**Kick-off: pedestal rockbreaker boom system**

Crushing-plant integrators want a fixed arm with a hammer that clears oversize rock from a crusher's mouth, so that nobody climbs in. Each one goes to a single quarry, where the crusher may lie on any side. We plan 60 a year.

**Work**
- The rock lies 4 m above the slab that the pedestal stands on. At that level the tool must stand plumb from 3.5 to 5 m from the pedestal's centre.
- It must rake 500 kg of rock at the tip, out to 5.5 m.
- It slews right round, at 8°/s.
- Blows of at least 0.8 kJ.
- Drivers will pry with it. That must not bend anything.

**Site**
- The slab leaves the pedestal 2.4 m square. Beside that, 6.5 m by 3 m is free for access and machinery.
- Supply is 380 V, 50 Hz, for a motor of 45 kW.
- Outdoors, in stone dust and rain, up to 40 °C.
- At most 10 t dry. Every piece must fit a lorry bed 2.45 m wide. The site crew bolts and anchors; it doesn't weld.

**People**
- Two fitters, 2,000 N together, need guarded standing room at the arm's root and at the machinery.
- If power or a hose fails, the arm stays where it is. Nothing may move while somebody is up there.
- A worn tool must come out on site without opening the hammer.

**Cost and shop**
- Aim for a works cost under €100,000.
- We are a plate and welding shop with a hydraulics bench. No machine here takes a large weldment, and our lathe is too short for long shafts and tubes.

Please come back with a layout, the load sums for each axis, and a verdict on every line above.

---

## Reaching rock below the handrails

The boom's foot pin sits 6,620 mm above the slab and 110 mm off the slew axis. From there it is 3,900 mm to the elbow, 2,200 to the wrist and 1,924 to the tip. Over the deck's rails the boom must stay 10° above level, or the lift cylinders' oil lines come too close to them. The elbow is then 3,951 mm out and 7,297 up. Stretched down to the rock, the tip reaches 3,951 + √(4,124² − 3,297²) = 6,430 mm. Plumb, the tool reaches 5.8 m.

Three loads size the arm:

- **Raking at full stretch.** The payload gives 500 × 9.81 × 7.47 = 37 kN m at the foot pin. The arm's own weight adds about 65, by estimate.
- **Prying.** Each lift cylinder holds until its valve opens at 28 MPa, or 178 kN. Two of them on the best lever, 665 mm, give 237 kN m.
- **Dragging sideways.** At friction 0.6 and 5.5 m: 500 × 9.81 × 0.6 × 5.5 = 16 kN m.

## Main choices

| Question | Chosen | Rejected, and why |
|---|---|---|
| Pedestal | Four 270 x 8 tubes, 1,710 apart, cross-braced: about 1.4 t | One 660 x 20 column: 1.7 t, and a ninth of the legs' bending stiffness |
| Slewing | Ring and pinion | A post swung by cylinders can't go right round |
| Lifting | Two 90 mm cylinders beside the boom | One of about 127 mm: a third bore size, with its own cap, collar and seals |
| Hammer tilt | Four-bar linkage, 148° | A cylinder straight on the bracket: 74° off centre its lever falls to about cos 74° = 28% |
| Power pack | On a platform beside the tower | On the slewing frame, the motor's 84 A would need slip rings |

The platform stands on a steel-framed pier with a 3 mm skin, which this shop can make and a lorry can carry.

## Need against push, axis by axis

| Axis | Needs | Has |
|---|---|---|
| Slew | 16 kN m | 19 rated; 24 at the 15 MPa reliefs (382 N m × 73.1 × 0.86) |
| Boom, full stretch | about 102 kN m | 149 at 20 MPa (254 kN × 586 mm) |
| Boom, top of travel | about 55 kN m | 59 (254 kN × 231 mm); 73 at the 25 MPa relief |
| Dipper | about 102 kN pull, estimated | 113 kN at 20 MPa; 141 at 25 |
| Tilt | about 13 kN m | about 25 pulling on the best lever; ends to be tested |

Slewing at 8°/s takes 1.33 × 73.1 × 0.16 = 16 L/min. The 63 cm³ pump gives about 90. At 25 MPa that is 37.5 kW of oil, or 44 kW at the shaft.

A lift cylinder at full length, taken as rod throughout, buckles at π²EI/L² = 438 kN, 2.5 times its relief load. In prying, the foot's two bronze bushes see 356,000 / (2 × 64 × 70) = 40 MPa.

## A flat ring seat without a big machine

The slewing ring needs flat seats, but no machine here takes the base or frame once welded. So each recess is milled 7 mm deep in the loose plate, 1 mm over the ring. After welding, 2 mm of steel-filled epoxy is cast in it against a flat master ring.

Prying pulls the most loaded of the inner ring's 24 M20 bolts with about 4 × 237 / (24 × 0.722) = 55 kN. Their proof load is 203 kN.

## Keeping the fork from twisting

The boom is a welded box, 250 mm wide. Its nose forks round the dipper, and raking sideways twists that fork. So the flanges run on as horns beside a round notch, and a 25 mm doubler on each side reaches from the pin's boss back into the closed box.

## Cylinders from a short lathe

Rods and barrels are sawn, honed or ground, never turned. The 15° cones that lead the seals in are turned elsewhere: one on a short nose clamped to the rod's end, one in the head collar.

## The hammer

Oil at 13.5 MPa on the striker's area difference gives 8.5 kN. Nitrogen at 2.0 MPa on its 64 mm tail gives 6.4. Over 60 mm that makes 0.9 kJ. Rubber pads and polyurethane dampers hold the hammer's cell in its housing.

Two pins retain the tool, and a spring pin locks them. All three are driven out through holes in the housing.

## Materials at 60 a year

Sixty a year doesn't pay for casting patterns, and the cost aim favours cut plate and stock sections.

| Pieces | Material | Process, and what it asks |
|---|---|---|
| Tower, pier, platform, stair, tank | mild steel S235 | Sawn or cut, welded; straight cuts, few bends |
| Base, frame, boom, dipper, links | structural steel S355 | Cut, some plates rolled, welded; bosses bored in line afterwards with a portable bar |
| Barrels, caps, collars | structural steel S355 | Sawn and honed, or turned; welded |
| Rods; glands, pistons | steel C45 | Rods ground and chromed; the rest turned |
| Pins, hammer heads and body | alloy steel 42CrMo4 | Turned or bored; pivot pins hardened and ground |
| Striker, tool bushes | case-hardening steel 16MnCr5 | Turned, case hardened, ground; round groove corners |
| Pivot bushes | phosphor bronze | Turned, pressed in |
| Hammer's nose | wear steel 450 HB | Cut, welded with preheat |

Slewing ring and drive, rotary union, valves, motor, pump, cooler, seals, tool and sensors are bought.

## Oil and signals across the joints

Two hoses enter the union under the frame; its slip ring carries only 24 V and data. Five valve sections feed the slew motor, cylinders and hammer. Six hoses arch to steel tubes on the boom, and hoses cross the elbow and wrist. The two between the lift cylinders are bowed by 55 mm, since a hose shortens under pressure.

## Putting it up, and looking after it

1. Anchor the tower and pier; bolt on posts, platform, stair and power pack.
2. Bolt down the base, then union, ring, frame and drive.
3. Pin on the boom, lift cylinders, dipper and linkage; bolt on the hammer.
4. Lay hoses, fill, set the reliefs and teach the barred room.

Pins are greased through their ends. The pack's canopy lifts off for the motor.

## Check against the brief

| Target | Verdict |
|---|---|
| Plumb from 3.5 to 5 m, at 4 m height | Met: out to 5.8 m; at 3.5 m the boom stands at 22° and the dipper folds back 123° of its 150° |
| Rake 500 kg at 5.5 m | Reach met, 6.4 m; tilt at its ends to be tested |
| Right round, 8°/s | Met; the arm is raised to cross the platform |
| 0.8 kJ | To be tested; 0.9 worked out |
| Prying | Not met sideways: the fork may reach its yield strength, see below; other ways to be tested |
| 2.4 m square, and 6.5 by 3 m beside it | Met: 2.17 m over the feet; pier and stair take 5.7 by 2.6 m |
| 380 V, 45 kW | Met: 44 kW at the relief, 35 at the rated 20 MPa |
| Dust, rain, 40 °C | To be tested; 12 kW cooler, sealed pivots |
| 10 t | Met by estimate: 8.9 t |
| Lorry, 2.45 m | Met: tower 2.17 m; the stair, 2.59 m long, travels on edge |
| No site welding | Met: site joints are bolted, pinned or anchored |
| Two fitters, 2,000 N | Load met: 169 MPa in the landing's 5 mm plate (705 mm span, 500 mm strip); guarding not met yet, see below |
| Stays put; still while occupied | To be tested: holding valves, spring brake, switched ladder gate; not met yet for the climb up to it, see below |
| Tool change | Met: with three pins out, the 75 mm tool drops through the nose's 88 mm hole |
| €100,000 | Not costed; plate, stock sections and shared cylinder parts serve it |

Weak spots, and what must change before release:

- Only the controller keeps the arm off the tower and platform. No joint has a mechanical stop for that. A silent sensor stops the arm, but a wrong reading may not, so each of the four angles needs a second sensor to check the first. The switched gate is at the ladder's top, so a second one must go at the stair's foot, to stop the arm before anyone climbs. It has to open within the 3 − 2.6 = 0.4 m that the site leaves in front of the stair.
- The boom goes below 10° only through the deck's open gate.
- Full slew torque in the worst pose may bring the fork to about 345 MPa locally, which is the yield strength of S355 plate over 16 mm thick. That is an estimate to be tested. The slew's reliefs must come down to 12 MPa: that makes 345 × 12 / 15 = 276 MPa, and still gives 19 kN m against the 16 needed. They don't limit a sideways push while the slew's brake is shut, so what that brake holds must be checked against the fork too.
- Rails are 1,045 mm high and have no toe boards. A site under ISO 14122-3 needs both put right. Every unit must have them: rails 1,100 mm high with no gap over 500, and 100 mm toe boards. The boom's 10° over the deck has then to be worked out again. Even at 15° the tip would reach 3,877 + √(4,124² − 3,629²) = 5,835 mm, and the plumb tool 3,877 + √(2,200² − 1,714²) + 185 = 5,441.

To the buyer: the model that follows doesn't yet have the higher rails and toe boards, the stair's gate, the second sensors or the lower slew pressure. We won't release it for building until all four are in.

design.py (build123d, millimetres) builds the pieces and their assembly, and ends with product, the parts list, where each made piece names the folder of its shop programs. Its other words: bodies: what moves as one, the first standing still; joins: how the copies of a body hold; joints: a tree, each at 0 in the pose drawn; stops: copies that meet at the end of a range; loops: pins that close a linkage; couples: gears, screws, belts and cables; cables: drawn only; order: each copy with the way it comes from, and how far; show: about six seconds of the product at work; stands: false if it is held, hung or bolted down; mounted: what a wall, door or bench holds; carries: the load of its use; yearly: how many are made in a year; spec: the ratings, loads, sizes and flows of such a product; drives: what moves each axis; tools: tool points with their payload. Part 1 of 6:

FILE: design.py
"""Pedestal rockbreaker boom system: tower, slewing frame, boom, dipper, linkage, hammer and power pack.

Pieces of the arm are drawn in the arm's plane: x along the link, y up, z across, away from the platform.
"""
from contextlib import contextmanager
from functools import partial
from math import acos, asin, atan, atan2, cos, degrees, hypot, pi, radians, sin, sqrt, tan

from build123d import *


# ---- Axes, and the pose
SLEW_ANGLE, BOOM_ANGLE, DIPPER_ANGLE, TILT_ANGLE = 25, 38, -91, 41
FOOT_PIN = (110, 6620)  # from the slew axis and the floor
BOOM_LENGTH, DIPPER_LENGTH = 3900, 2200
LIFT_BASE_PIN = (505, 6085)
LIFT_ROD_PIN = (1610, 690)  # on the boom
HEEL_PIN, TILT_BASE_PIN, GUIDE_PIN = (-480, 200), (340, 420), (1900, 20)  # on the dipper
LINK_PIN = (340, -25)  # on the bracket
GUIDE_LENGTH, LINK_LENGTH = 430, 380
LIFT_OFFSET = 215  # of each lift cylinder from the arm's plane

# ---- Tower
LEG_PITCH, LEG_D, LEG_WALL, LEG_LENGTH = 1710, 270, 8, 5250
LEG_PLATE_T, LEG_FOOT, LEG_CAP, ANCHOR_PITCH = 20, 460, 330, 360
BRACE_SECTION, BRACE_FIRST, BRACE_PITCH, BRACE_TOUCH = (90, 35, 6), 280, 1610, 12
BRACE_LEAN = asin(2 * BRACE_TOUCH / LEG_D)  # a brace's end is bevelled to touch the leg 12 from its back, which leaves the weld a gap of 2 at most
BRACE_END = LEG_D / 2 / cos(BRACE_LEAN)  # from the leg's axis
BEAM, BEAM_WALL, DECK_EDGE = 160, 6, 80
BEAM_PITCH, DECK_FRAME = LEG_PITCH / 3, LEG_PITCH + BEAM
DECK, DECK_T, SEAT_T = DECK_FRAME + 2 * DECK_EDGE, 10, 40
SEAT_D, STRAP_W, STRAP_T = 1160, 130, 15
BEAM_Z = LEG_LENGTH + 2 * LEG_PLATE_T
DECK_Z = BEAM_Z + BEAM + DECK_T
RAIL, RAIL_WALL, RAIL_POST, RAIL_LINE = 45, 3, 1000, 985
RAIL_LENGTH, RAIL_ROD_D, RAIL_ROD_HEIGHTS = 2 * RAIL_LINE + RAIL, 20, (320, 640)

# ---- Platform and pier
PLATFORM_CORNER, PLATFORM_W, PLATFORM_L, PLATFORM_Z, PLATFORM_T = (120, 1100), 1500, 4800, 5290, 5
POST, POST_WALL, JOIST_W, JOIST_H = 90, 4, 60, 120
POST_TOP, POST_PITCH = PLATFORM_Z - PLATFORM_T - JOIST_H, (PLATFORM_L - POST) / 2
JOIST_LENGTH, STRUT_RUN, KNEE_RAIL_D = PLATFORM_W - 2 * POST, 650, 20
PIER_H, PIER_T, SILL_Z = 2380, 3, 2405
SOLE_W, SOLE_T, SOLE_ANCHORS = 200, 15, (940, 1180)  # for M20 anchors
MANHOLE, DOOR_LAP = (700, 900), 50  # in the pier's inner side, to drill and tighten them
# Pier, posts, platform, stair with ladder, and power pack are welded and painted apart, each small enough for a lorry, and are bolted together on site
SPLICE_L, SPLICE_BOLTS, SPLICE_T, SPLICE_SEAT_T = 170, (130, 50), 15, 20
FIXING_PAD, FIXING_PAD_T, FIXING_T, STAIR_LUG_REACH, PACK_FIXINGS = 40, 20, 10, 25, (730, 1020)
PIER_TOP, SPLICE_H = SILL_Z + POST / 2, SPLICE_T + SPLICE_SEAT_T
END_RAIL = PLATFORM_W / 2

# ---- Stair
STAIR_SLOPE, RISERS, STRINGER, TREAD, HANDRAIL_D, HANDRAIL_L = 54, 10, (160, 50, 4), (200, 40, 4), 35, 2600
STAIR_POSTS_Z, HANDRAIL_HEIGHTS = (400, 1300, 2200), (520, 970)
LANDING, LANDING_Z = END_RAIL + RAIL, PIER_TOP + PIER_T
LANDING_BEAM_Z, STAIR_W = LANDING_Z - PLATFORM_T - RAIL, LANDING - 2 * STRINGER[1] - 5
STRINGER_L = (LANDING_Z - SOLE_T - STRINGER[0] / 2 / cos(radians(STAIR_SLOPE))) / sin(radians(STAIR_SLOPE))
RUNGS, RUNG_D, RUNG_L = 10, 25, 450
HOOP, HOOP_R, HOOPS, CAGE_HEADROOM, CAGE_BAR_D, CAGE_BARS = (6, 50), 100, 3, 2200, 16, (-255, 0, 255)  # the ladder's cage, to ISO 14122-4
CAGE_FOOT, CAGE_TOP = LANDING_Z + CAGE_HEADROOM, PLATFORM_Z + RAIL_POST + RAIL
LADDER_GATE, LADDER_GATE_Z, LADDER_GATE_BAR, HINGE_T = (650, 500), 480, 30, 8
HINGE_BOLT_PITCH, SWITCH_NOSE, SWITCH_GAP = 300, 36, 6
STATION_AT, STATION_SIZE, STATION_BOLTS, STATION_STOP, STATION_ROW = (300, 1300), (300, 300, 200), (240, 350), (70, 50), 110

# ---- Base and slewing ring
BASE_Z, BASE_D, BASE_T, BASE_CIRCLE, BASE_BOLTS = BEAM_Z + BEAM + SEAT_T, 1100, 30, 1000, 16
DRUM_D, DRUM_T, DRUM_H, DRUM_RIBS, DRUM_DOOR = 660, 20, 280, 8, (26, 25, 230)  # the door: degrees, from, to
RING_SEAT_D, RING_SEAT_T, RING_SEAT_BORE, SEAT_RECESS_BORE = 820, 40, 570, 620
# No machine here takes the welded base or frame. So each ring's recess is cut in the loose plate, wide and deep enough for what welding does to it. After welding, a bed of
# steel-filled epoxy is cast in it against a flat master ring, as ring makers allow: flat within 0.1, it bears 25 MPa of the 130 that it can
PILOT, BED_T, RECESS_PLAY, RECESS_LEAD, PILOT_PLAY = 5, 2, 1, 1, 0.1
RECESS = PILOT + BED_T
RING_Z = BASE_Z + BASE_T + DRUM_H + RING_SEAT_T - PILOT
RING_D, RACE_D, RING_H, INNER_CIRCLE, OUTER_CIRCLE, RING_BOLTS = 922, 800, 100, 722, 878, 24
INNER_RING_D, FLOOR_RECESS_BORE, HOLD_DOWN_D = RACE_D - 2, RACE_D - 10, 7
HEAD_GROOVE_W, HEAD_GROOVE_DEPTH = 50, 4  # in the frame's floor, where it turns over the heads of the inner ring's bolts
MODULE, RING_TEETH, PINION_TEETH, SHIFT, BACKLASH = 10, 64, 14, 0.5, 0.6
PINION_CLEAR = 6  # over the ring seat's inner rim
DRIVE_X, DRIVE_PILOT, DRIVE_CIRCLE, DRIVE_BOLTS, DRIVE_FLANGE_T = -MODULE * (RING_TEETH - PINION_TEETH) / 2, 180, 236, 8, 20
UNION_HOLE, UNION_FOOT_CIRCLE, UNION_FLANGE_T = 180, 215, 20  # the union hangs under the base plate, and comes out downward
UNION_PORTS_Z, UNION_CABLE_Z, UNION_PORT_X, UNION_NECK, UNION_HEAD_D = (110, 190), 45, 85, 390, 140
ARM_BOLTS, ARM_T, ARM_LIFT, DRIVE_PIN_X, DRIVE_PIN_D, TORQUE_BUSH_D = (0, 44, 1, 2, (50, 0)), 12, 5, 170, 25, 50

# ---- Slewing frame
FLOOR_T, ACCESS_D, ACCESS_AT = 40, 60, (0, -INNER_CIRCLE / 2)  # a socket reaches each inner ring bolt through the access hole
FLOOR_Z = RING_Z + RING_H + FLOOR_T - PILOT
UNION_H = FLOOR_Z + ARM_LIFT - BASE_Z - BASE_T
CHEEK_T, CHEEK_IN, CHEEK_BACK = 20, 137, -195
# Each cheek runs on in a toe, which carries the arm's pull out to the slewing ring. The drive's flange leaves no room for a fillet inside it, so it is welded right through from outside
CHEEK_TOE, CHEEK_TOE_H, CHEEK_HOLLOW_R, CHEEK_HOLLOW_H = -375, 15, 150, 200  # the hollow runs out into the cheek's back so high above the floor
FRAME_WALLS_X, FRAME_WALL_H = (-100, 250), 280
STAND_IN, STAND_T, STAND_H, STAND_FRONT = 144, 12, 540, -395
BANK_X, BANK_H, BANK_PITCH, BANK_BOLTS, BANK_PORTS = -495, 110, 56, (70, 340), (30, 40)
BOX_SIZE, BOX_Z, BOX_WALL, BOX_MOUNT, LID_SCREWS = (220, 150, 60), 6160, 4, 244, (204, 134)
BOARD_SIZE, BOARD_SCREWS, BOARD_Z, GLAND_Z, GLANDS_X = (160, 110, 1.6), (72, 76, 3, 2, (0, 8)), 12, 22, (-60, 0, 60, -88)
SENSOR_PLUG = (-73, -11)  # on the board
CHANNELS, CHANNEL_PITCH = 10, 11.25  # the board's outputs
LAMP_X, LAMP_Z, LAMP_POST, LAMP_BOLTS = -70, 6800, 260, 80

# ---- Pivots
MAIN_PIN, MAIN_SEAT, MAIN_BUSH, MAIN_TUBE = 70, 85, 70, 130  # boom foot and elbow
SMALL_PIN, SMALL_SEAT, SMALL_BUSH, SMALL_TUBE = 55, 65, 50, 100  # cylinders and linkage
PIN_PLAY, BUSH_PRESS, SEAL_W, WASHER_T, SIDE_GAP = 0.12, 0.1, 5, 2, 2.5
WELD_GAP = 0.1  # a plate's hole is dressed to its boss at fit-up, and the weld's bevel and bead are left out
FOOT_HALF, DIPPER_HALF, EYE_HALF = 132, 90, 30  # half widths of what turns on the pins
LIFT_TUBE_HALF = LIFT_OFFSET - EYE_HALF - SIDE_GAP
LIFT_PIN_HALF = LIFT_OFFSET + EYE_HALF + SIDE_GAP
LIFT_LAND, LIFT_DOUBLER_D, DOUBLER_T = 100, 260, 12  # the cross tube bears on its pin at each end
LIFT_LOCK_FROM_END, LIFT_LOCK_SEAT, LIFT_LOCK_ANGLE = 35, 63, 130  # the bolt's hole lies square to the cylinders' push
BASE_LOCK_ANGLE = 120  # the base pins of the dipper and tilt cylinders are locked with their grease outlets off the line of load
KNEE_BOSS = DIPPER_HALF - EYE_HALF - SIDE_GAP
KNEE_BUSH, KNEE_MIDDLE, KNEE_PLUG_AT, PLUG_L = KNEE_BOSS - 2 * SEAL_W, DIPPER_HALF - KNEE_BOSS / 2, 28, 10
KNEE_COUNTERBORE = (18, KNEE_PLUG_AT + 3)  # the taper plug passes through it, and is tight 7 deep in the Rp 3/8 thread beyond
MAIN_SPIGOT_D, MAIN_FLANGE_D, MAIN_FLANGE_T, MAIN_PIN_END = 100, 170, 30, 25
MAIN_BOSS = CHEEK_T + SIDE_GAP + MAIN_FLANGE_T
KEEPER_T, KEEPER_EDGE, KEEPER_BOLTS = 10, 30, ((-38, -50), (38, -50))
CLEVIS_BOSS, LINK_BOSS, LOCK_FROM_END, LOCK_SEAT, LOCK_HOLE, LOCK_SPOT, PIN_PROUD = 80, 60, 15, 48, 10.5, 25, 2.5
CLEVIS_PIN_HALF, LINK_PIN_HALF = (half + SIDE_GAP + boss + PIN_PROUD for half, boss in ((EYE_HALF, CLEVIS_BOSS), (DIPPER_HALF, LINK_BOSS)))
PIN_LOCK = LOCK_FROM_END + PIN_PROUD
EAR_IN, EAR_T = 62.5, 20
NIPPLE_D, NIPPLE_PITCH = 16.66, 1.337  # G 3/8
GREASE_DEPTH, LIFT_GREASE_DEPTH = LINK_PIN_HALF - 4, LIFT_PIN_HALF - LIFT_OFFSET  # to the chamber between two bushes, or the groove of one
MAIN_GREASE_DEPTH = MAIN_PIN_END + MAIN_BOSS + SIDE_GAP + SEAL_W + MAIN_BUSH + 2  # past the near bush, into the chamber
GREASE_REACH = 155  # of the tap drill; a deeper outlet opens into its point
PIN_CAP_T, PIN_CAP_CIRCLE = 12, 39

# ---- The gate that guards the deck's fourth side
GATE_PIVOT, GATE_STILE, GATE_FOOT_T, GATE_LUG_T, GATE_PLAY = (77.5, RAIL_LINE + RAIL), 70, 20, 10, 0.5
PIVOT_WELD = 8  # the pivot ends so far up its hole, and is welded there from below
GATE_STILE_Z = GATE_FOOT_T + WASHER_T + GATE_LUG_T
GATE_STILE_L, GATE_RAIL_L = RAIL_POST + RAIL - GATE_STILE_Z, GATE_PIVOT[0] + RAIL_LINE - (GATE_STILE + RAIL) / 2
DROP_BOLT_D, DROP_BOLT_ARM, DROP_BOLT_LIFT, DROP_BOLT_CLEAR, GATE_SWING = 20, 100, 22, 2, 90  # the bolt lies behind the hinge, so nobody leans over the edge to work it

# ---- Boom: the web's outline runs clockwise round circles (x, y, radius); a hollow curve has a negative radius
BOOM_WEB = [(0, 0, 82), (1630, 380, 590), (BOOM_LENGTH, 0, 90), (1600, -590, -1010)]
BOOM_T, BOOM_IN, BOOM_WIDTH, FORK_IN = 10, 105, 250, 95
WRAP_LEG, BUTT_PAST_BEND = 150, 60
FLANGE_END, END_PLATE_AT, FORK_LENGTH = 400, 430, 560  # back from the elbow
# Raking twists the fork. So the flanges run on beside a round notch as horns, and a doubler on each side reaches from the boss back into the closed box
HORN_END, HORN_TIP, HORN_TAPER = 40, 10, 120
FORK_DOUBLER_T, FORK_DOUBLER_INSET, FORK_DOUBLER_SPAN, FORK_DOUBLER_TAIL = 25, 15, (45, 700), (980, 40)  # from, to; the tail's centre and radius
SPLICE_AT, FRONT_DIAPHRAGM_AT, EAR_DIAPHRAGM_AT, REAR_DIAPHRAGM_AT = 1925, 2090, 1770, 1280
BACKING_LENGTH, BACKING = 1100, 30
BOOM_EAR_AT, BOOM_EAR_H, BOOM_EAR_TOES, BOOM_EAR_IN, BOOM_EAR_T = 275, 100, (-150, 220), 67.5, 15  # a diaphragm stands under each toe
SENSOR_AT, SENSOR_SCREWS, SENSOR_PAD_T, SENSOR_SOCKET = 450, (0, 60, 1, 2), 12, (50, 14)  # boom, dipper and guide link each carry a sensor on their far side
SENSOR_CABLE, CLIP_T, CLIP_EYE = 6, 4, (16, 7)

# ---- Dipper
DIPPER_WEB = [(0, 0, 128), (300, 230, 90), (DIPPER_LENGTH, 0, 64)]
DIPPER_T, DIPPER_IN, DIPPER_WIDTH = 8, 70, 176
DIPPER_DIAPHRAGMS_AT = (420, 1640)
WEAR_BAR, WEAR_BAR_PITCH = (20, 12, 600), 55

# ---- Linkage and bracket
LINK_T, GUIDE_IN, H_LINK_IN, H_WEB = 20, 100, 52, 160
HAMMER_AT = (185, -150)  # the hammer's axis at the flange, from the wrist pin
FLANGE_X, FLANGE_L, FLANGE_W, FLANGE_T, FLANGE_BOLTS, LOCK_WASHER_T = 7.5, 395, 330, 25, (85, 286, 5, 2), 3.4

# ---- Cylinders
BARREL_WALL, EYE_NECK, CAP_L, CAP_SPIGOT, PISTON_L, ROD_START = 10, 70, 60, 5, 70, 52
# Caps and eyes are welded right through: the cap in a single bevel with its spigot for backing, the eye in a double bevel, gouged from the second side.
# Each groove is drawn as it is prepared, without the weld metal that fills it flush
CAP_BEVEL, CAP_ROOT, EYE_BEVEL, EYE_ROOT = 45, 1.5, 40, 4  # degrees, and the root's face
COLLAR_L, COLLAR_RECESS, GLAND_FLANGE = 75, 8, 30
# The seals' lead-ins, 15 degrees. Rods and barrels are too long for the lathe: each has a ground edge, and the cone is turned on a nose and in the collar
SEAL_LEAD, SEAL_LEAD_L, SEAL_EDGE, SEAL_EDGE_L = 1.5, 5.5, 0.3, 1.1
ROD_NOSE_L, NOSE_SPIGOT_D, NOSE_SPIGOT_L = 6, 40, 16
# The piston's screw, M36 x 3, is drawn up to 450 kN and breaks at 1,050. Oil pulls on it with 158 kN at most, and the arm with 300 when the piston lies on the gland
PISTON_SCREW_D, PISTON_SCREW_PITCH, PISTON_SCREW_L, PISTON_SCREW_SEAT, ROD_THREAD = 36, 3, 100, 24, 78
SCREW_HEAD_ROOM, CAP_RECESS, SET_SCREW, SET_SCREW_AT = 56, 14, (8, 12), 14  # a set screw under the wear band locks the screw's head
ROD_UNDER, RING_GAP = 0.1, 3  # a rod is ground so far under size, and is f7 with its chrome; the split in a guide ring
PISTON_HOME = EYE_NECK + CAP_L + CAP_SPIGOT
PORT_D, PORT_PITCH, PORT_SPOT, CAP_PORT, COLLAR_PORT = 22, 1.5, 36, 27, 38
CAP_SEAT, COLLAR_SEAT, LINE_RISE, BANJO_TOP = -3.5, 10, 27, 44  # above the barrel's outside
LINE_D, LINE_SOCKET, VALVE_PORTS, VALVE_FLANK = 16, 25, (36, 13), 31
CORD, CORD_GROOVE, CORD_W, LIP_PRELOAD = 3, 2.4, 4.15, 0.8  # O-rings are squeezed 20%
BACK_UP_T, BACK_UP_W = 1.3, 1.4  # a back-up ring lies on each side of an O-ring that the oil presses it to, and widens its groove


class Ram:
    """A cylinder's sizes. stop: a sleeve on the piston that holds it back from the gland, to steady a long rod."""

    def __init__(self, bore, rod, stroke, closed, stop=0, screws=8):
        self.bore, self.rod, self.barrel, self.stroke, self.closed, self.stop = bore, rod, bore + 2 * BARREL_WALL, stroke, closed, stop
        self.head_d, self.collar_bore, self.nose, self.piston_l = self.barrel + 25, bore + 2 * SEAL_LEAD, rod + 14, PISTON_L + stop
        self.screws, self.gland_circle, self.head = screws, (self.head_d + self.collar_bore) // 2, PISTON_HOME + self.piston_l + stroke
        self.cap_seat, self.collar_seat, self.line_r, self.banjo_top = (self.barrel / 2 + rise for rise in (CAP_SEAT, COLLAR_SEAT, LINE_RISE, BANJO_TOP))
        self.barrel_l, self.rod_l = self.head + COLLAR_RECESS - EYE_NECK - CAP_L, closed - PISTON_HOME - ROD_START - EYE_NECK
        # Grooves are (diameter, from, to). At full stroke the wear band and the guide ring stay 102 apart
        self.gland_groove = (self.collar_bore - 2 * CORD_GROOVE, 59, 59 + CORD_W + BACK_UP_W)
        self.rod_groove = (rod + 2 * CORD_GROOVE, self.piston_l - 14, self.piston_l - 14 + CORD_W + 2 * BACK_UP_W)
        self.band_groove, self.seal_groove = (bore - 5, 6, 31), (bore - 12, 37, 45)
        self.guide_groove, self.rod_seal_groove = (rod + 5, 38, 63), (rod + 10, 70, 78)
        self.wiper_groove, self.wiper_mouth = (rod + 8, 98, 103), rod + 5.5  # housing of ISO 6195 type A


# The holding valves are the cylinders' overload reliefs. They let the cap's oil go at 178 kN (lift, 280 bar), 166 kN (dipper, 175 bar) and 111 kN (tilt, 175 bar);
# right out, the cylinders buckle at about 630, 590 and 490 kN, which is 3.5 times as much or more
LIFT_RAM, DIPPER_RAM, TILT_RAM = Ram(90, 70, 985, 1375), Ram(110, 70, 825, 1600, stop=90, screws=12), Ram(90, 60, 700, 1260)

# ---- Oil tubes
TUBE_D, TUBE_WALL, TUBE_R, TUBE_STUB, TUBE_PITCH, TUBE_ROW = 20, 2, 60, 70, 36, 113
TUBE_START, TUBE_END, FEED_TUBE_RUN, DIPPER_TUBE = 640, 1560, 720, 560
TUBE_STAGGER, KICK_AT, KICK, KICK_L = 80, 1380, 25, 90  # the ends of neighbouring tubes lie apart, for a spanner on each nut
PAD_T, CLAMP_H, FITTING_L, FITTING_SOCKET = 10, 16, 80, 25  # DIN 3015 clamps, without cover plates

# ---- Hammer: depths run down from the flange
HOUSING_L, HOUSING_T, HOUSING_IN, HOUSING_BACK, HOUSING_WALL, NOSE_T = 1250, 15, 105, 155, 10, 30
CELL, TIE_PITCH, BLOCK_L, GAS_HEAD_L, BUFFER_T = 170, 120, 380, 340, 30
CELL_FOOT = HOUSING_L - NOSE_T - BUFFER_T
BODY_FOOT, BODY_TOP = CELL_FOOT - BLOCK_L, CELL_FOOT - 2 * BLOCK_L
CELL_TOP, DAMPER_LIP = BODY_TOP - GAS_HEAD_L, 20
DAMPER_SQUEEZE, DAMPER_BULGE = 6, 10  # the top damper is drawn free: the flange's bolts squeeze it, and it clamps the cell with about 70 kN
TOOL_D, TOOL_TOP, TOOL_L, TOOL_FLOAT, TOOL_SEAT = 75, 1000, 765, 30, 95
TOOL_HEAD, TOOL_HEAD_L, TOOL_PLAY, NOSE_HOLE = 62, 42, 0.4, 88  # the nose hole is smaller than the tool bush, and keeps it in
RETAINER_D, RETAINER_X, RETAINER_AT, RETAINER_L, RETAINER_IN, DRIFT_D = 30, 45, 1080, 135, 20, 12
STOP_PIN_D, STOP_PIN_L, STOP_PIN_Y, PUNCH_HOLE = 12, 160, 72, 22  # it crosses the mouths of both retainers' holes
DOWEL_D, DOWEL_L, DOWEL_PITCH, DOWEL_FIT = 12, 40, 130, 0.03  # reamed so much under size in the front head, and over size in the body
STUD_L, STUD_THREAD, STUD_IN, STUD_WASHER_T = 800, 52, 46, 4
CHARGE_AT = 280
THRUST_BUSH_L, GUIDE_BUSH_L, TOOL_BUSH_D, TOOL_BORE = 60, 90, TOOL_SEAT + 0.09, TOOL_D + TOOL_PLAY
THRUST_SEAT = THRUST_BUSH_L - TOOL_HEAD_L + TOOL_FLOAT
STRIKER_NOSE, STRIKER_LAND, STRIKER_TAIL, STRIKER_L, STRIKER_PLAY = 70, 80, 64, 625, 0.08
STRIKER_RELIEF, STRIKER_FILLET = 8, 2.5  # every blow runs through the striker's grooves, so their corners are round; a relief is as deep as that radius, and its shoulder seats flat
IMPACT, BLOW, STRIKER_TRAVEL = 20, 60, 90  # the pressed tool lifts the striker off its seat to where it strikes
# A hanging tool stops the blows: on its seat the striker's groove joins pressure gallery and drain, so that no pressure builds to lift it. The first 8 of lift shut that way
BODY_STEP, CARRIER_D, CARRIER_FLANGE, CARRIER_SPIGOT = 150, 100, 45, 25
GALLERIES = {(96, 165, 198): 20, (88, 215, 227): 10, (88, 240, 252): 10, (96, 330, 355): 20}  # pressure, pilot, drain, top chamber; (d, from, to): way to the valve
NOSE_DRAIN, CARRIER_DRAIN, DRAIN_WAY = (78, 105, 115), (70, 11, 17), 6  # what leaks along the striker goes to the return line before it reaches a seal
PILOT_GROOVE, VALVE_BOLTS, VALVE_AT, VALVE_SPAN, HAMMER_PORTS = (40, 97), (70, 120, 2, 3), 565, (370, 720), (40, 400)
BODY_SEAL_GROOVES, CARRIER_SEAL_GROOVES = ((80, 20, 28), (80, 45, 53)), ((74, 32, 40), (74, 52, 60))
CARRIER_RING_GROOVES = [(d - 2 * CORD_GROOVE, z, z + CORD_W) for d, z in ((STRIKER_LAND, 4), (STRIKER_LAND, 19), (CARRIER_D + 0.2, 45))]  # each side of the drain, and against the gas

# ---- Power pack
PACK_AT = (1200, 1200, PLATFORM_Z)
TANK_W, TANK_L, TANK_H, TANK_T, TANK_R, LID_T = 680, 1100, 600, 5, 10, 12
SKID_SECTION, SKID_PITCH = (90, 45, 6), 500
LID_Z = SKID_SECTION[1] + TANK_H + LID_T
ROOF_SPAN, ROOF_L, ROOF_T, ROOF_R, ROOF_PITCH, RIDGE_Z, GABLE_T = 880, 1200, 3, 5, 30, 1570, 8
PACK_POST, PACK_POSTS, CANOPY_BOLT_Z = 700, (TANK_W - RAIL, TANK_L - RAIL), 1325
MOTOR_AT, MOTOR_AXIS, MOTOR_FEET, MOTOR_FLANGE, MOTOR_RAIL_T = (-30, 460), 225, (356, 311), 304.5, 25  # IEC 225M
FF_D, FF_CIRCLE, FF_SPIGOT, FF_HOLE, FF_T, BELL_T = 450, 400, 350, 18.5, 22, 20  # flange FF400 of IEC 60072-1
FILTER_AT, STRAINER_AT, BREATHER_AT, RELIEF_AT, COOLER_AT = (265, 110), (-265, 1000), (160, 1010), (270, 420), (60, 1205)
FILTER_HOLE, FILTER_BOLTS, RELIEF_BOLTS, COOLER_BOLTS = 92, 126, 130, 400
COOLER_T, COOLER_PORTS, FAN = 90, (155, 60, 340), (300, 120)  # the cooler stands on a shelf behind the pump and blows away from the motor
HATCH_D, HATCH_PITCH, COVER_D, COVER_CIRCLE, COVER_BOLTS, COVER_T, GASKET_T = 300, 540, 380, 340, 8, 6, 2  # one each side of the baffle
GAUGE_AT, GAUGE_BOLTS, GAUGE_T = (980, 400), 254, 18
HEATER_AT, HEATER_D, HEATER_COVER_D, HEATER_CIRCLE, HEATER_BOLTS = (690, 200), 180, 260, 220, 6  # a blind flange, for an oil heater on cold sites
TANK_PAD, TANK_PAD_T, DRAIN_AT, EARTH_AT, LUG_L = 40, 20, (-150, 30), (150, 40), 36
CABINET_SIZE, CABINET_Z, CABINET_BOLTS = (500, 500, 220), 340, (560, 400)
TOP_GLANDS, SIDE_GLANDS, GLAND_ROW, GLAND_L = {-220: 7, -150: 28, 180: 10, 220: 7}, {-185: 30, -125: 12, -75: 8}, 170, 25  # place: cable

HEXAGON = {6: (10, 4), 8: (13, 5.3), 10: (16, 6.4), 12: (18, 7.5), 16: (24, 10), 20: (30, 12.5), 24: (36, 15)}  # across flats, head
SOCKET_HEAD = {3: (5.5, 2.5), 4: (7, 3), 6: (10, 5), 8: (13, 6), 10: (16, 8), 12: (18, 10), 36: (54, 27)}  # diameter, key
PITCH = {3: 0.5, 4: 0.7, 6: 1, 8: 1.25, 10: 1.5, 12: 1.75, 16: 2, 20: 2.5, 24: 3}
X, Y, Z, BACK, DOWN, AWAY = (1, 0, 0), (0, 1, 0), (0, 0, 1), (-1, 0, 0), (0, -1, 0), (0, 0, -1)
UPWARD = (Align.CENTER, Align.CENTER, Align.MIN)


# ---------------------------------------------------------------- Geometry that pieces share
def at(origin=(0, 0, 0), z=Z, x=None):
    """A place whose z and x axes point as given."""
    return Plane(origin, x_dir=x or (Y if z[0] else X), z_dir=z).location


def round_about(diameter, count, first=0):
    return [(diameter / 2 * cos(a := radians(first + 360 * k / count)), diameter / 2 * sin(a)) for k in range(count)]


def grid(dx, dy, nx=2, ny=2, centre=(0, 0)):
    return [(centre[0] + dx * (i - (nx - 1) / 2), centre[1] + dy * (j - (ny - 1) / 2)) for i in range(nx) for j in range(ny)]


def flat(centres, z=0):
    return [Pos(x, y, z) for x, y in centres]


def straights(circles):
    """The straight runs of an outline round circles: (place at its start, x along it and y outward; length; heading)."""
    runs = []
    for (ax, ay, ar), (bx, by, br) in zip(circles, circles[1:] + circles[:1]):
        apart = hypot(bx - ax, by - ay)
        heading = degrees(atan2(by - ay, bx - ax) - asin((ar - br) / apart))
        runs.append((Pos(ax, ay) * Rot(0, 0, heading) * Pos(0, ar), sqrt(apart**2 - (ar - br) ** 2), heading))
    return runs


def swing(before, after, radius):
    """The turn from one straight run to the next: negative round a convex corner."""
    return -((before[2] - after[2]) % 360) if radius > 0 else (after[2] - before[2]) % 360


def outline(*corners):
    """A face inside corners (x, y) or circles (x, y, radius), taken clockwise."""
    circles = [(*c, 0)[:3] for c in corners]
    runs = straights(circles)
    with BuildSketch() as face:
        with BuildLine():
            for run, onward, (_, _, radius) in zip(runs, runs[1:] + runs[:1], circles[1:] + circles[:1]):
                line = Line(run[0].position, (run[0] * Pos(run[1], 0)).position)
                if radius:
                    TangentArc(line @ 1, onward[0].position, tangent=line % 1)
        make_face()
    return face.faces()[0] if face.faces()[0].normal_at().Z > 0 else -face.faces()[0]


def rectangle(width, height, radius=0, centre=(0, 0)):
    with BuildSketch() as face:
        with Locations(centre):
            RectangleRounded(width, height, radius) if radius else Rectangle(width, height)
    return face.sketch


def disc(diameter):
    with BuildSketch() as face:
        Circle(diameter / 2)
    return face.sketch


def plate(face, thickness, holes=(), windows=()):
    """A flat piece on z = 0. holes: (diameter, centres)."""
    with BuildPart() as piece:
        with BuildSketch():
            add(face)
            for window in windows:
                add(window, mode=Mode.SUBTRACT)
            for diameter, centres in holes:
                with Locations(*centres):
                    Circle(diameter / 2, mode=Mode.SUBTRACT)
        extrude(amount=thickness, dir=Z)
    return piece.part


def band(run, thickness, width):
    """A bent plate. Its underside starts along +x and follows run: a length, then (turn, radius) and a length in turn."""
    with BuildPart() as piece:
        with BuildSketch():
            with BuildLine():
                ends = []
                for lift in (0, thickness):
                    edge = Line((0, lift), (run[0], lift))
                    for (turn, radius), length in zip(run[1::2], run[2::2]):
                        edge = JernArc(edge @ 1, edge % 1, radius - lift * (1 if turn > 0 else -1), turn)
                        edge = Line(edge @ 1, edge @ 1 + (edge % 1) * length)
                    ends.append(edge @ 1)
                Line((0, 0), (0, thickness))
                Line(*ends)
            make_face()
        extrude(amount=width / 2, both=True)
    return piece.part


def bar(kind, width, height, wall, length, mitres=(0, 0), bevels=(0, 0)):
    """A sawn length of stock section along z."""
    with BuildPart() as piece:
        with BuildSketch(Plane.XY.offset(-width)):
            if kind in ("round", "tube"):
                Circle(width / 2)
                if wall:
                    Circle(width / 2 - wall, mode=Mode.SUBTRACT)
            elif kind == "box":
                RectangleRounded(width, height, 2 * wall)
                RectangleRounded(width - 2 * wall, height - 2 * wall, wall, mode=Mode.SUBTRACT)
            elif kind == "rect":
                Rectangle(width, height)
            else:
                corner = (Align.MIN if kind == "angle" else Align.CENTER, Align.MIN)
                Rectangle(width, height, align=corner)
                with Locations((wall if kind == "angle" else 0, wall)):
                    Rectangle(width if kind == "angle" else width - 2 * wall, height, align=corner, mode=Mode.SUBTRACT)
        extrude(amount=length + 2 * width)
        for z, mitre, bevel, keep in zip((0, length), mitres, bevels, (Keep.TOP, Keep.BOTTOM)):
            split(bisect_by=Plane((0, 0, z), z_dir=(-tan(radians(mitre)), -tan(radians(bevel)), 1)), keep=keep)
    return piece.part


def contour(steps, grooves=(), lead_in=1, inside=False):
    """Points (radius, z) along steps (diameter, from, to), with grooves given alike and a chamfer at each end."""
    points = [p for d, a, b in steps for p in ((d / 2, a), (d / 2, b))]
    for d, a, b in grooves:
        k = next(k for k in range(len(points) - 1) if points[k][1] <= a < points[k + 1][1])
        points[k + 1:k + 1] = [(points[k][0], a), (d / 2, a), (d / 2, b), (points[k][0], b)]
    if not lead_in:
        return points
    (r0, z0), (r1, z1), flare = points[0], points[-1], lead_in if inside else -lead_in
    return [(r0 + flare, z0), (r0, z0 + lead_in), *points[1:-1], (r1, z1 - lead_in), (r1 + flare, z1)]


def bore(steps, grooves=(), lead_in=1):
    return contour(steps, grooves, lead_in, inside=True)


def turned(outside, inside=None):
    """A round piece about z between two contours."""
    inside = inside or [(0, outside[0][1]), (0, outside[-1][1])]
    with BuildPart() as piece:
        with BuildSketch(Plane.XZ):
            with BuildLine():
                Polyline(*outside, *reversed(inside), close=True)
            make_face()
        revolve(axis=Axis.Z)
    return piece.part


def sleeve(outer, inner, length, lead_in=0):
    return turned(contour([(outer, 0, length)], lead_in=lead_in), bore([(inner, 0, length)], lead_in=lead_in))


def tap_drill(size, pitch):
    return round(size - pitch + 0.01, 1) if size - pitch < 13 else round(2 * (size - pitch)) / 2


def reamer_drill(size):
    return round(size - 0.2, 1) if size <= 13 else size - 0.5


def tapped(size, depth, pitch=None, drilled=None):
    """A tapped hole down from z = 0, with the drill's further depth and point."""
    pitch = pitch or PITCH[size]
    core, drilled = tap_drill(size, pitch) / 2, drilled or depth + 3 * pitch
    return turned([(size / 2, 3), (size / 2, -depth), (core, -depth), (core, -drilled)], [(0, 3), (0, -drilled - core / tan(radians(59)))])


def reamed(size, depth):
    """A reamed hole down from z = 0, with the drill's point."""
    core = reamer_drill(size) / 2
    return turned([(size / 2, 3), (size / 2, -depth), (core, -depth)], [(0, 3), (0, -depth - core / tan(radians(59)))])


def drilled_hole(size, depth):
    """A plain hole down from z = 0, with the drill's point."""
    return turned([(size / 2, 3), (size / 2, -depth)], [(0, 3), (0, -depth - size / 2 / tan(radians(59)))])


def female(size, places, depth, pitch=None):
    """Thread entries for a bought piece's tapped holes."""
    return [{"male": False, "d": size, "pitch": pitch or PITCH[size], "from": list(p.position), "to": list((p * Pos(0, 0, -depth)).position)} for p in places]


def male(size, pitch, length):
    return [{"male": True, "d": size, "pitch": pitch, "from": [0, 0, 0], "to": [0, 0, -length]}]


def gear(teeth, root, tip, thickness):
    """Involute teeth of 20 degrees, the first on +x; thickness is taken on the pitch circle."""
    pitch_r = MODULE * teeth / 2
    base_r, involute = pitch_r * cos(radians(20)), lambda a: tan(a) - a
    half = lambda r: thickness / 2 / pitch_r + involute(radians(20)) - involute(acos(min(base_r / r, 1)))
    spot = lambda k, r, side: (r * cos(a := 2 * pi * k / teeth + side * half(r)), r * sin(a))
    radii = (root, (root + tip) / 2, tip)
    flanks = [[spot(k, r, side) for r in radii[::-side]] for k in range(teeth) for side in (-1, 1)]
    lands = [Edge.make_line(a[-1], b[0]) for a, b in zip(flanks, flanks[1:] + flanks[:1])]
    return Face(Wire([Edge.make_three_point_arc(*flank) for flank in flanks] + lands))


# ---------------------------------------------------------------- The arm's frames, from its sizes and angles
def point(frame, x=0, y=0, z=0):
    return (frame * Pos(x, y, z)).position


def aim(a, b):
    """A frame in the arm's plane at a, with x toward b."""
    return Pos(a) * Rot(0, 0, degrees(atan2(b.Y - a.Y, b.X - a.X)))


def guide_link(base, link):
    """The guide link's frame, which closes the four-bar between its own pin and the H-link's."""
    apart = (link - base).length
    return aim(base, link) * Rot(0, 0, degrees(acos((GUIDE_LENGTH**2 + apart**2 - LINK_LENGTH**2) / (2 * GUIDE_LENGTH * apart))))


SLEW = Rot(0, 0, SLEW_ANGLE)
ARM = SLEW * Rot(90, 0, 0)
BOOM = Pos(*FOOT_PIN) * Rot(0, 0, BOOM_ANGLE)
DIPPER = BOOM * Pos(BOOM_LENGTH, 0) * Rot(0, 0, DIPPER_ANGLE)
TILT = DIPPER * Pos(DIPPER_LENGTH, 0) * Rot(0, 0, TILT_ANGLE)
HAMMER = TILT * Pos(*HAMMER_AT)
GUIDE_AT, LINK_AT = point(DIPPER, *GUIDE_PIN), point(TILT, *LINK_PIN)
GUIDE = guide_link(GUIDE_AT, LINK_AT)
KNEE_AT = point(GUIDE, GUIDE_LENGTH)
H_LINK = aim(LINK_AT, KNEE_AT)

REAR_TOP, FRONT_TOP, FRONT_BOTTOM, REAR_BOTTOM = straights(BOOM_WEB)
BOOM_BEND = swing(REAR_TOP, FRONT_TOP, BOOM_WEB[1][2])
BOOM_FOOT = Rot(0, 0, (REAR_TOP[2] + REAR_BOTTOM[2] - 180) / 2)  # x along the middle of each straight limb
BOOM_NOSE = Pos(BOOM_LENGTH, 0) * Rot(0, 0, (FRONT_TOP[2] + FRONT_BOTTOM[2] + 180) / 2)
BOOM_EAR = FRONT_TOP[0] * Pos(BOOM_EAR_AT, BOOM_T + DOUBLER_T)
DIPPER_BACK, DIPPER_TOP, DIPPER_BOTTOM = straights(DIPPER_WEB)

BOOM_WRAP_RUN = [WRAP_LEG, (swing(REAR_BOTTOM, REAR_TOP, 1), BOOM_WEB[0][2]), WRAP_LEG]
BOOM_TOP_RUN = [REAR_TOP[1] - WRAP_LEG, (BOOM_BEND, BOOM_WEB[1][2]), BUTT_PAST_BEND]
BOOM_BOTTOM_RUN = [BUTT_PAST_BEND, (swing(FRONT_BOTTOM, REAR_BOTTOM, -1), -BOOM_WEB[3][2]), REAR_BOTTOM[1] - WRAP_LEG]
HEEL_WRAP_RUN = [WRAP_LEG, (swing(DIPPER_BOTTOM, DIPPER_BACK, 1), DIPPER_WEB[0][2]), DIPPER_BACK[1], (swing(DIPPER_BACK, DIPPER_TOP, 1), DIPPER_WEB[1][2]), WRAP_LEG]
NOSE_WRAP_RUN = [WRAP_LEG, (swing(DIPPER_TOP, DIPPER_BOTTOM, 1), DIPPER_WEB[2][2]), WRAP_LEG]
JOG, JOG_R, JOG_START = 30, 25, 400  # the step in the hammer housing's back
JOG_RUN = (HOUSING_BACK - HOUSING_IN - (2 * JOG_R + HOUSING_WALL) * (1 - cos(radians(JOG)))) / sin(radians(JOG))
JOG_RISE = (2 * JOG_R + HOUSING_WALL) * sin(radians(JOG)) + JOG_RUN * cos(radians(JOG))
WALL_L = HOUSING_L - NOSE_T - FLANGE_T
HOUSING_BACK_RUN = [WALL_L - JOG_START - JOG_RISE, (-JOG, JOG_R), JOG_RUN, (JOG, JOG_R + HOUSING_WALL), JOG_START]
HOSE_WINDOW, HOSE_WINDOW_R = (HAMMER_PORTS[1] - FLANGE_T, 130, 150), 25  # along the back, height, width
TANK_RUN = [TANK_H - TANK_R - TANK_T, (-90, TANK_R), TANK_W - 2 * (TANK_R + TANK_T), (-90, TANK_R), TANK_H - TANK_R - TANK_T]
ROOF_SLOPE = ROOF_SPAN / 2 / cos(radians(ROOF_PITCH)) - ROOF_R * tan(radians(ROOF_PITCH))
ROOF_RUN = [ROOF_SLOPE, (-2 * ROOF_PITCH, ROOF_R), ROOF_SLOPE]
HOOP_LINE = (LANDING - RAIL + CAGE_BAR_D) / 2  # from the landing's middle; on the stair's side the hoop lies against the stile
HOOP_START, HOOP_BEND = LANDING / 2 - RUNG_L - 2 * RAIL, (-90, HOOP_R)
HOOP_RUN = [HOOP_LINE + HOOP_START - HOOP_R, HOOP_BEND, 2 * (HOOP_LINE - HOOP_R), HOOP_BEND, HOOP_LINE + LANDING / 2 - 2 * HOOP_R, HOOP_BEND, HOOP_LINE + LANDING / 2 - HOOP_R]
TUBE_LIFT = BOOM_T + PAD_T + CLAMP_H
BOOM_TUBE_RUN = [TUBE_STUB, (90, TUBE_R), REAR_TOP[1] - TUBE_START - TUBE_R, (BOOM_BEND, BOOM_WEB[1][2] + TUBE_LIFT), TUBE_END]
HAMMER_TUBE_RUN = [*BOOM_TUBE_RUN[:2], BOOM_TUBE_RUN[2] - TUBE_STAGGER, BOOM_TUBE_RUN[3], KICK_AT, (KICK, TUBE_R), KICK_L]
FEED_TUBE = [TUBE_STUB, (90, TUBE_R), FEED_TUBE_RUN]


def web_edge(frame, run, x):
    """The y at which a straight run of a web crosses x of a frame."""
    a, b = (point(frame.inverse() * run[0], s) for s in (0, run[1]))
    return a.Y + (b.Y - a.Y) * (x - a.X) / (b.X - a.X)


def diaphragm_span(frame, top, bottom, x, thickness):
    """Bottom and top of a cross plate that stands between x and x + thickness."""
    return max(web_edge(frame, bottom, s) for s in (x, x + thickness)), min(web_edge(frame, top, s) for s in (x, x + thickness))


BOOM_PLATES = {"Boom rear diaphragm": (BOOM_FOOT, REAR_TOP, REAR_BOTTOM, REAR_DIAPHRAGM_AT, BOOM_T),
               "Boom front diaphragm": (BOOM_NOSE, FRONT_TOP, FRONT_BOTTOM, -FRONT_DIAPHRAGM_AT, BOOM_T),
               "Boom ear diaphragm": (BOOM_NOSE, FRONT_TOP, FRONT_BOTTOM, -EAR_DIAPHRAGM_AT, BOOM_T),
               "Boom end plate": (BOOM_NOSE, FRONT_TOP, FRONT_BOTTOM, -END_PLATE_AT, BOOM_T)}
DIPPER_PLATES = {name: (Pos(), DIPPER_TOP, DIPPER_BOTTOM, x, DIPPER_T) for name, x in zip(("Dipper rear diaphragm", "Dipper front diaphragm"), DIPPER_DIAPHRAGMS_AT)}

# Hole patterns
TERMINALS_X = [x for x, _ in grid(CHANNEL_PITCH, 0, CHANNELS, 1, (CHANNEL_PITCH, 0))]
BASE_HOLES, INNER_HOLES, OUTER_HOLES = round_about(BASE_CIRCLE, BASE_BOLTS, 180 / BASE_BOLTS), round_about(INNER_CIRCLE, RING_BOLTS), round_about(OUTER_CIRCLE, RING_BOLTS)
SEAT_HOLD_DOWNS, FLOOR_HOLD_DOWNS = round_about((RING_SEAT_BORE + SEAT_RECESS_BORE) / 2, 8), grid(1080, 200, centre=(45, 0))  # for the screws that hold them while their recesses are cut
UNION_FOOT_HOLES, UNION_TOP_HOLES = round_about(UNION_FOOT_CIRCLE, 4, 45), grid(*ARM_BOLTS)
DRIVE_HOLES = round_about(DRIVE_CIRCLE, DRIVE_BOLTS, 180 / DRIVE_BOLTS)
PIN_CAP_HOLES = round_about(PIN_CAP_CIRCLE, 3, 90)
FLANGE_HOLES, TIE_HOLES = grid(*FLANGE_BOLTS, centre=(FLANGE_X, 0)), grid(TIE_PITCH, TIE_PITCH)
DOWEL_HOLES, COVER_HOLES = grid(0, DOWEL_PITCH, 1, 2), round_about(COVER_CIRCLE, COVER_BOLTS, 180 / COVER_BOLTS)
VALVE_HOLES = [at((-CELL / 2, y, BODY_FOOT - VALVE_AT + z), BACK) for y, z in grid(*VALVE_BOLTS)]
RETAINER_HOLES = [at((x, -CELL / 2, CELL_FOOT - RETAINER_AT), DOWN) for x in (-RETAINER_X, RETAINER_X)]
STOP_PIN_HOLE = at((CELL / 2, -STOP_PIN_Y, CELL_FOOT - RETAINER_AT), X)
CHARGE_PORT = at((CELL / 2, 0, BODY_TOP - CHARGE_AT), X)
FF_HOLES = round_about(FF_CIRCLE, 8, 22.5)
LID_BOLTS = {unit: grid(0, pitch, 1, 2, unit) for unit, pitch in ((FILTER_AT, FILTER_BOLTS), (STRAINER_AT, FILTER_BOLTS), (BREATHER_AT, FILTER_BOLTS), (RELIEF_AT, RELIEF_BOLTS))}
LID_BOLTS[COOLER_AT] = grid(COOLER_BOLTS, 0, 2, 1, COOLER_AT)
DOOR_HOLES, HEATER_HOLES = grid(MANHOLE[0] + DOOR_LAP, MANHOLE[1] / 2, 2, 3), round_about(HEATER_CIRCLE, HEATER_BOLTS)
HINGE_BOLTS = grid(0, HINGE_BOLT_PITCH, 1, 2, (-(RAIL + LADDER_GATE_BAR) / 2, LADDER_GATE[1] / 2))
GAUGE, HEATER = (at((TANK_H - z, TANK_T, TANK_L / 2 - y), Y, Z) for y, z in (GAUGE_AT, HEATER_AT))  # on the shell's first wall
CABINET_PADS = grid(*CABINET_BOLTS, centre=(0, CABINET_Z))
TOOL_NIPPLE = at((0, CELL / 2, CELL_FOOT - RETAINER_AT), Y)
GAUGE_HOLES = [GAUGE * Pos(hole) for hole in grid(0, GAUGE_BOLTS, 1, 2)]
HATCHES = [at((TANK_H / 2, TANK_T - TANK_W, side * HATCH_PITCH / 2), DOWN) for side in (-1, 1)]  # on its last wall


# ---------------------------------------------------------------- Tower
def make_tower_foot():
    return plate(rectangle(LEG_FOOT, LEG_FOOT, 20), LEG_PLATE_T, [(35, grid(ANCHOR_PITCH, ANCHOR_PITCH)), (40, [(0, 0)])])  # M30 anchors; drain


def make_tower_leg():
    return bar("tube", LEG_D, LEG_D, LEG_WALL, LEG_LENGTH)


def make_tower_rib():
    return plate(outline((0, 0), (0, 170), (60, 170), (85, 140), (85, 0)), 12)


def make_tower_cap():
    return plate(rectangle(LEG_CAP, LEG_CAP, 10), LEG_PLATE_T)


def make_tower_brace():
    bevel = degrees(atan(sqrt(2) * tan(BRACE_LEAN)))  # the shop can't cope so long a bar
    return bar("channel", *BRACE_SECTION, (LEG_PITCH - 2 * BRACE_END) * sqrt(2), (45, 45), (-bevel, bevel))

def make_deck_beam():
    return bar("box", BEAM, BEAM, BEAM_WALL, DECK_FRAME)


def make_deck_nogging():
    return bar("box", BEAM, BEAM, BEAM_WALL, BEAM_PITCH - BEAM)


def make_deck_strap():
    """Runs unbroken under a row of noggings, so that their end welds don't take the bending."""
    return bar("rect", STRAP_W, STRAP_T, 0, LEG_PITCH - LEG_CAP)


def make_deck_front_edge():
    return bar("channel", BEAM, DECK_EDGE, 8, DECK)


def make_deck_side_edge():
    return bar("channel", BEAM, DECK_EDGE, 8, DECK_FRAME)


def make_deck_plate():
    return plate(rectangle(DECK, DECK / 2, 0, (0, DECK / 4)), DECK_T, [(SEAT_D + WELD_GAP, [(0, 0)])])


def make_deck_seat():
    return plate(disc(SEAT_D), SEAT_T, [(24, BASE_HOLES), (DRUM_D - 160, [(0, 0)])])


def make_rail_post():
    return bar("box", RAIL, RAIL, RAIL_WALL, RAIL_POST)


def make_side_rail():
    return bar("box", RAIL, RAIL, RAIL_WALL, RAIL_LENGTH)


def make_front_rail():
    return bar("box", RAIL, RAIL, RAIL_WALL, RAIL_LENGTH - 2 * RAIL)


def make_rail_rod():
    return bar("round", RAIL_ROD_D, RAIL_ROD_D, 0, RAIL_LENGTH)


# ---------------------------------------------------------------- Deck gate
def make_gate_foot():
    """The drop bolt has one hole for the shut gate and one for the open."""
    holes = [(SMALL_PIN + WELD_GAP, [(0, 0)]), (DROP_BOLT_D + 2 * GATE_PLAY, [(DROP_BOLT_ARM, 0), (0, -DROP_BOLT_ARM)])]
    return plate(rectangle(200, 200, 20, (45, -45)), GATE_FOOT_T, holes)


def make_gate_pivot():
    return bar("round", SMALL_PIN, SMALL_PIN, 0, RAIL_POST + RAIL + 2 * GATE_LUG_T - PIVOT_WELD)


def make_gate_lug():
    return plate(outline((0, 0, 55), (DROP_BOLT_ARM, 0, 25)), GATE_LUG_T, [(SMALL_PIN + GATE_PLAY, [(0, 0)]), (DROP_BOLT_D + GATE_PLAY, [(DROP_BOLT_ARM, 0)])])


def make_gate_stile():
    return bar("box", GATE_STILE, GATE_STILE, POST_WALL, GATE_STILE_L)


def make_gate_rail():
    return bar("box", RAIL, RAIL, RAIL_WALL + 1, GATE_RAIL_L)


def make_gate_rod():
    return bar("round", RAIL_ROD_D, RAIL_ROD_D, 0, GATE_RAIL_L)


def make_drop_bolt():
    return bar("round", DROP_BOLT_D, DROP_BOLT_D, 0, RAIL_POST + RAIL + 2 * GATE_LUG_T)


def make_drop_bolt_collar():
    return plate(disc(2 * DROP_BOLT_D), GATE_LUG_T, [(DROP_BOLT_D + WELD_GAP, [(0, 0)])])


def make_gate_switch():
    """It senses steel in front of its nose, along +x."""
    with BuildPart() as switch:
        add(plate(rectangle(40, 76, 8), 4, [(6.6, grid(*SENSOR_SCREWS))]))
        add(plate(rectangle(40, 40, 4), 32))
        with Locations(at((0, 0, 16), X)):
            Cylinder(15, SWITCH_NOSE, align=UPWARD)
        with Locations(at((0, 0, SENSOR_SOCKET[1]), BACK)):  # M12 plug
            Cylinder(7.5, SENSOR_SOCKET[0], align=UPWARD)
    return switch.part


# ---------------------------------------------------------------- Platform
def make_platform_sole():
    return plate(rectangle(PLATFORM_W, SOLE_W), SOLE_T, [(24, grid(pitch, 0, 2, 1)) for pitch in SOLE_ANCHORS])


def make_pier_post():
    return bar("box", POST, POST, POST_WALL, PIER_TOP - SOLE_T)


def make_platform_post():
    return bar("box", POST, POST, POST_WALL, POST_TOP - PIER_TOP - 2 * SPLICE_H)


def make_post_flange():
    return plate(rectangle(SPLICE_L, POST, 5), SPLICE_T, [(13.5, grid(*SPLICE_BOLTS))])


def make_post_seat():
    return plate(rectangle(SPLICE_L, POST, 5), SPLICE_SEAT_T, [(12, grid(*SPLICE_BOLTS))])


def make_fixing_pad():
    return plate(rectangle(FIXING_PAD, FIXING_PAD, 5), FIXING_PAD_T, [(12, [(0, 0)])])


def fixing_lug(reach):
    """Its edge at x = reach is welded on; its wide hole takes up what two weldments stray."""
    return plate(outline((reach, FIXING_PAD / 2), (reach, -FIXING_PAD / 2), (0, 0, FIXING_PAD / 2)), FIXING_T, [(14.5, [(0, 0)])])


def make_stair_lug():
    return fixing_lug(STAIR_LUG_REACH)


def make_pack_lug():
    return fixing_lug((PACK_FIXINGS[0] - SKID_PITCH - SKID_SECTION[0]) / 2)


def make_platform_stringer():
    return bar("box", POST, JOIST_H, POST_WALL, PLATFORM_L)


def make_platform_joist():
    return bar("box", JOIST_W, JOIST_H, POST_WALL, JOIST_LENGTH)


def make_platform_runner():
    return bar("angle", 50, 50, 5, PLATFORM_L)


def make_platform_strut():
    return bar("box", RAIL, RAIL, RAIL_WALL, STRUT_RUN * sqrt(2), (45, -45))


def make_platform_plate():
    return plate(rectangle(PLATFORM_W, PLATFORM_L / 4), PLATFORM_T)


def make_platform_rail():
    return bar("box", RAIL, RAIL, RAIL_WALL, PLATFORM_L)


def make_platform_end_rail():
    return bar("box", RAIL, RAIL, RAIL_WALL, END_RAIL)


def make_platform_knee_rail():
    return bar("round", KNEE_RAIL_D, KNEE_RAIL_D, 0, PLATFORM_L)


def make_end_knee_rail():
    return bar("round", KNEE_RAIL_D, KNEE_RAIL_D, 0, END_RAIL + RAIL)


def make_pier_side_sill():
    return bar("box", POST, POST, POST_WALL, POST_PITCH - POST)


def make_pier_end_sill():
    return bar("box", POST, POST, POST_WALL, JOIST_LENGTH)


def make_pier_side():
    return plate(rectangle(PLATFORM_L / 2, PIER_H / 2), PIER_T)


def make_pier_door_side():
    return plate(rectangle(PLATFORM_L / 2, PIER_H / 2), PIER_T, [(14.5, DOOR_HOLES)], [rectangle(*MANHOLE, DOOR_LAP)])


def make_pier_door():
    grips = [rectangle(120, 35, 17, centre) for centre in grid(400, 0, 2, 1)]
    return plate(rectangle(*(size + 2 * DOOR_LAP for size in MANHOLE), 20), PIER_T, [(14.5, DOOR_HOLES)], grips)


def make_pier_top():
    return plate(rectangle(PLATFORM_W, (POST_PITCH - POST) / 2), PIER_T)


def make_pier_end():
    return plate(rectangle(PLATFORM_W, PIER_H / 2), PIER_T)


# ---------------------------------------------------------------- Stair, ladder and floor station
def make_stair_sole():
    return plate(rectangle(LANDING, SOLE_W), SOLE_T, [(24, grid(LANDING / 2, 0, 2, 1))])


def make_stair_stringer():
    return bar("box", *STRINGER, STRINGER_L, (STAIR_SLOPE - 90, STAIR_SLOPE))


def make_stair_tread():
    return bar("channel", *TREAD, STAIR_W)


def make_stair_rail():
    return bar("tube", HANDRAIL_D, HANDRAIL_D, RAIL_WALL, HANDRAIL_L)


def make_rail_plug():
    inside = HANDRAIL_D - 2 * RAIL_WALL
    return turned(contour([(inside + 0.6, -15, 0), (HANDRAIL_D, 0, 4)]), [(inside / 2 - 2, -15), (inside / 2 - 2, 0), (0, 0), (0, 4)])


def make_landing_leg():
    return bar("box", RAIL, RAIL, RAIL_WALL, LANDING_BEAM_Z - SOLE_T)


def make_landing_beam():
    return bar("box", RAIL, RAIL, RAIL_WALL + 1, LANDING - RAIL)


def make_landing_plate():
    return plate(rectangle(LANDING, LANDING), PLATFORM_T)


def make_ladder_stile():
    return bar("box", RAIL, RAIL, RAIL_WALL, PLATFORM_Z + RAIL_POST + RAIL - LANDING_Z)


def make_ladder_rung():
    return bar("round", RUNG_D, RUNG_D, 0, RUNG_L)


def make_cage_hoop():
    return band(HOOP_RUN, *HOOP)


def make_cage_bar():
    """It stands on the landing's handrail."""
    return bar("round", CAGE_BAR_D, CAGE_BAR_D, 0, PLATFORM_Z - LANDING_Z)


def make_short_cage_bar():
    """It hangs over the way in from the stair."""
    return bar("round", CAGE_BAR_D, CAGE_BAR_D, 0, CAGE_TOP - CAGE_FOOT)


def make_ladder_gate():
    """It reaches along +x from its hinge, whose spring lies in the round stile"""
    (length, height), side = LADDER_GATE, LADDER_GATE_BAR
    with BuildPart() as gate:
        Box(length, side, height, align=(Align.MIN, Align.CENTER, Align.MIN))
        with Locations((0, 0, side)):
            Box(length - side, side, height - 2 * side, align=(Align.MIN, Align.CENTER, Align.MIN), mode=Mode.SUBTRACT)
        add(turned(contour([(16, -2 * HINGE_T, 0), (side - 2, 0, height), (16, height, height + 2 * HINGE_T)], lead_in=0)))
    return gate.part


def make_ladder_gate_hinge():
    """The open gate stops on its back plate"""
    back, height = -LADDER_GATE_BAR / 2, LADDER_GATE[1]
    with BuildPart() as hinge:
        with Locations(at((back - HINGE_T, 0, 0), X)):
            add(plate(rectangle(116, height + 4 * HINGE_T, 10, (0, height / 2)), HINGE_T, [(13.5, HINGE_BOLTS)]))
        with Locations((0, 0, -HINGE_T), (0, 0, height + GATE_PLAY)):
            add(plate(outline((back - 1, -18), (back - 1, 18), (0, 0, 15)), HINGE_T, [(16.2, [(0, 0)])]))
    return hinge.part


def make_station_rail():
    return plate(rectangle(STATION_SIZE[0], TANK_PAD, 5), TANK_PAD_T, [(10, grid(STATION_BOLTS[0], 0, 2, 1))])


def make_radio_remote():
    """The operator's control: two joysticks and a stop button in front of a guard bar"""
    with BuildPart() as remote:
        add(plate(rectangle(250, 140, 25), 80))
        with Locations(*flat(grid(130, 0, 2, 1), 80)):
            add(turned([(24, 0), (7, 22), (7, 35), (13, 45), (11, 65)]))
        with Locations((0, -30, 80)):
            add(turned(contour([(22, 0, 14), (36, 14, 28)], lead_in=2)))
        with BuildSketch(Plane.XZ.offset(-55)):
            with Locations((0, 100)):
                RectangleRounded(196, 120, 25)
                RectangleRounded(172, 96, 13, mode=Mode.SUBTRACT)
        extrude(amount=12)
    return remote.part


# ---------------------------------------------------------------- Base and slew drive
def make_base_plate():
    return plate(disc(BASE_D), BASE_T, [(25, BASE_HOLES), (10, UNION_FOOT_HOLES), (UNION_HOLE, [(0, 0)])])
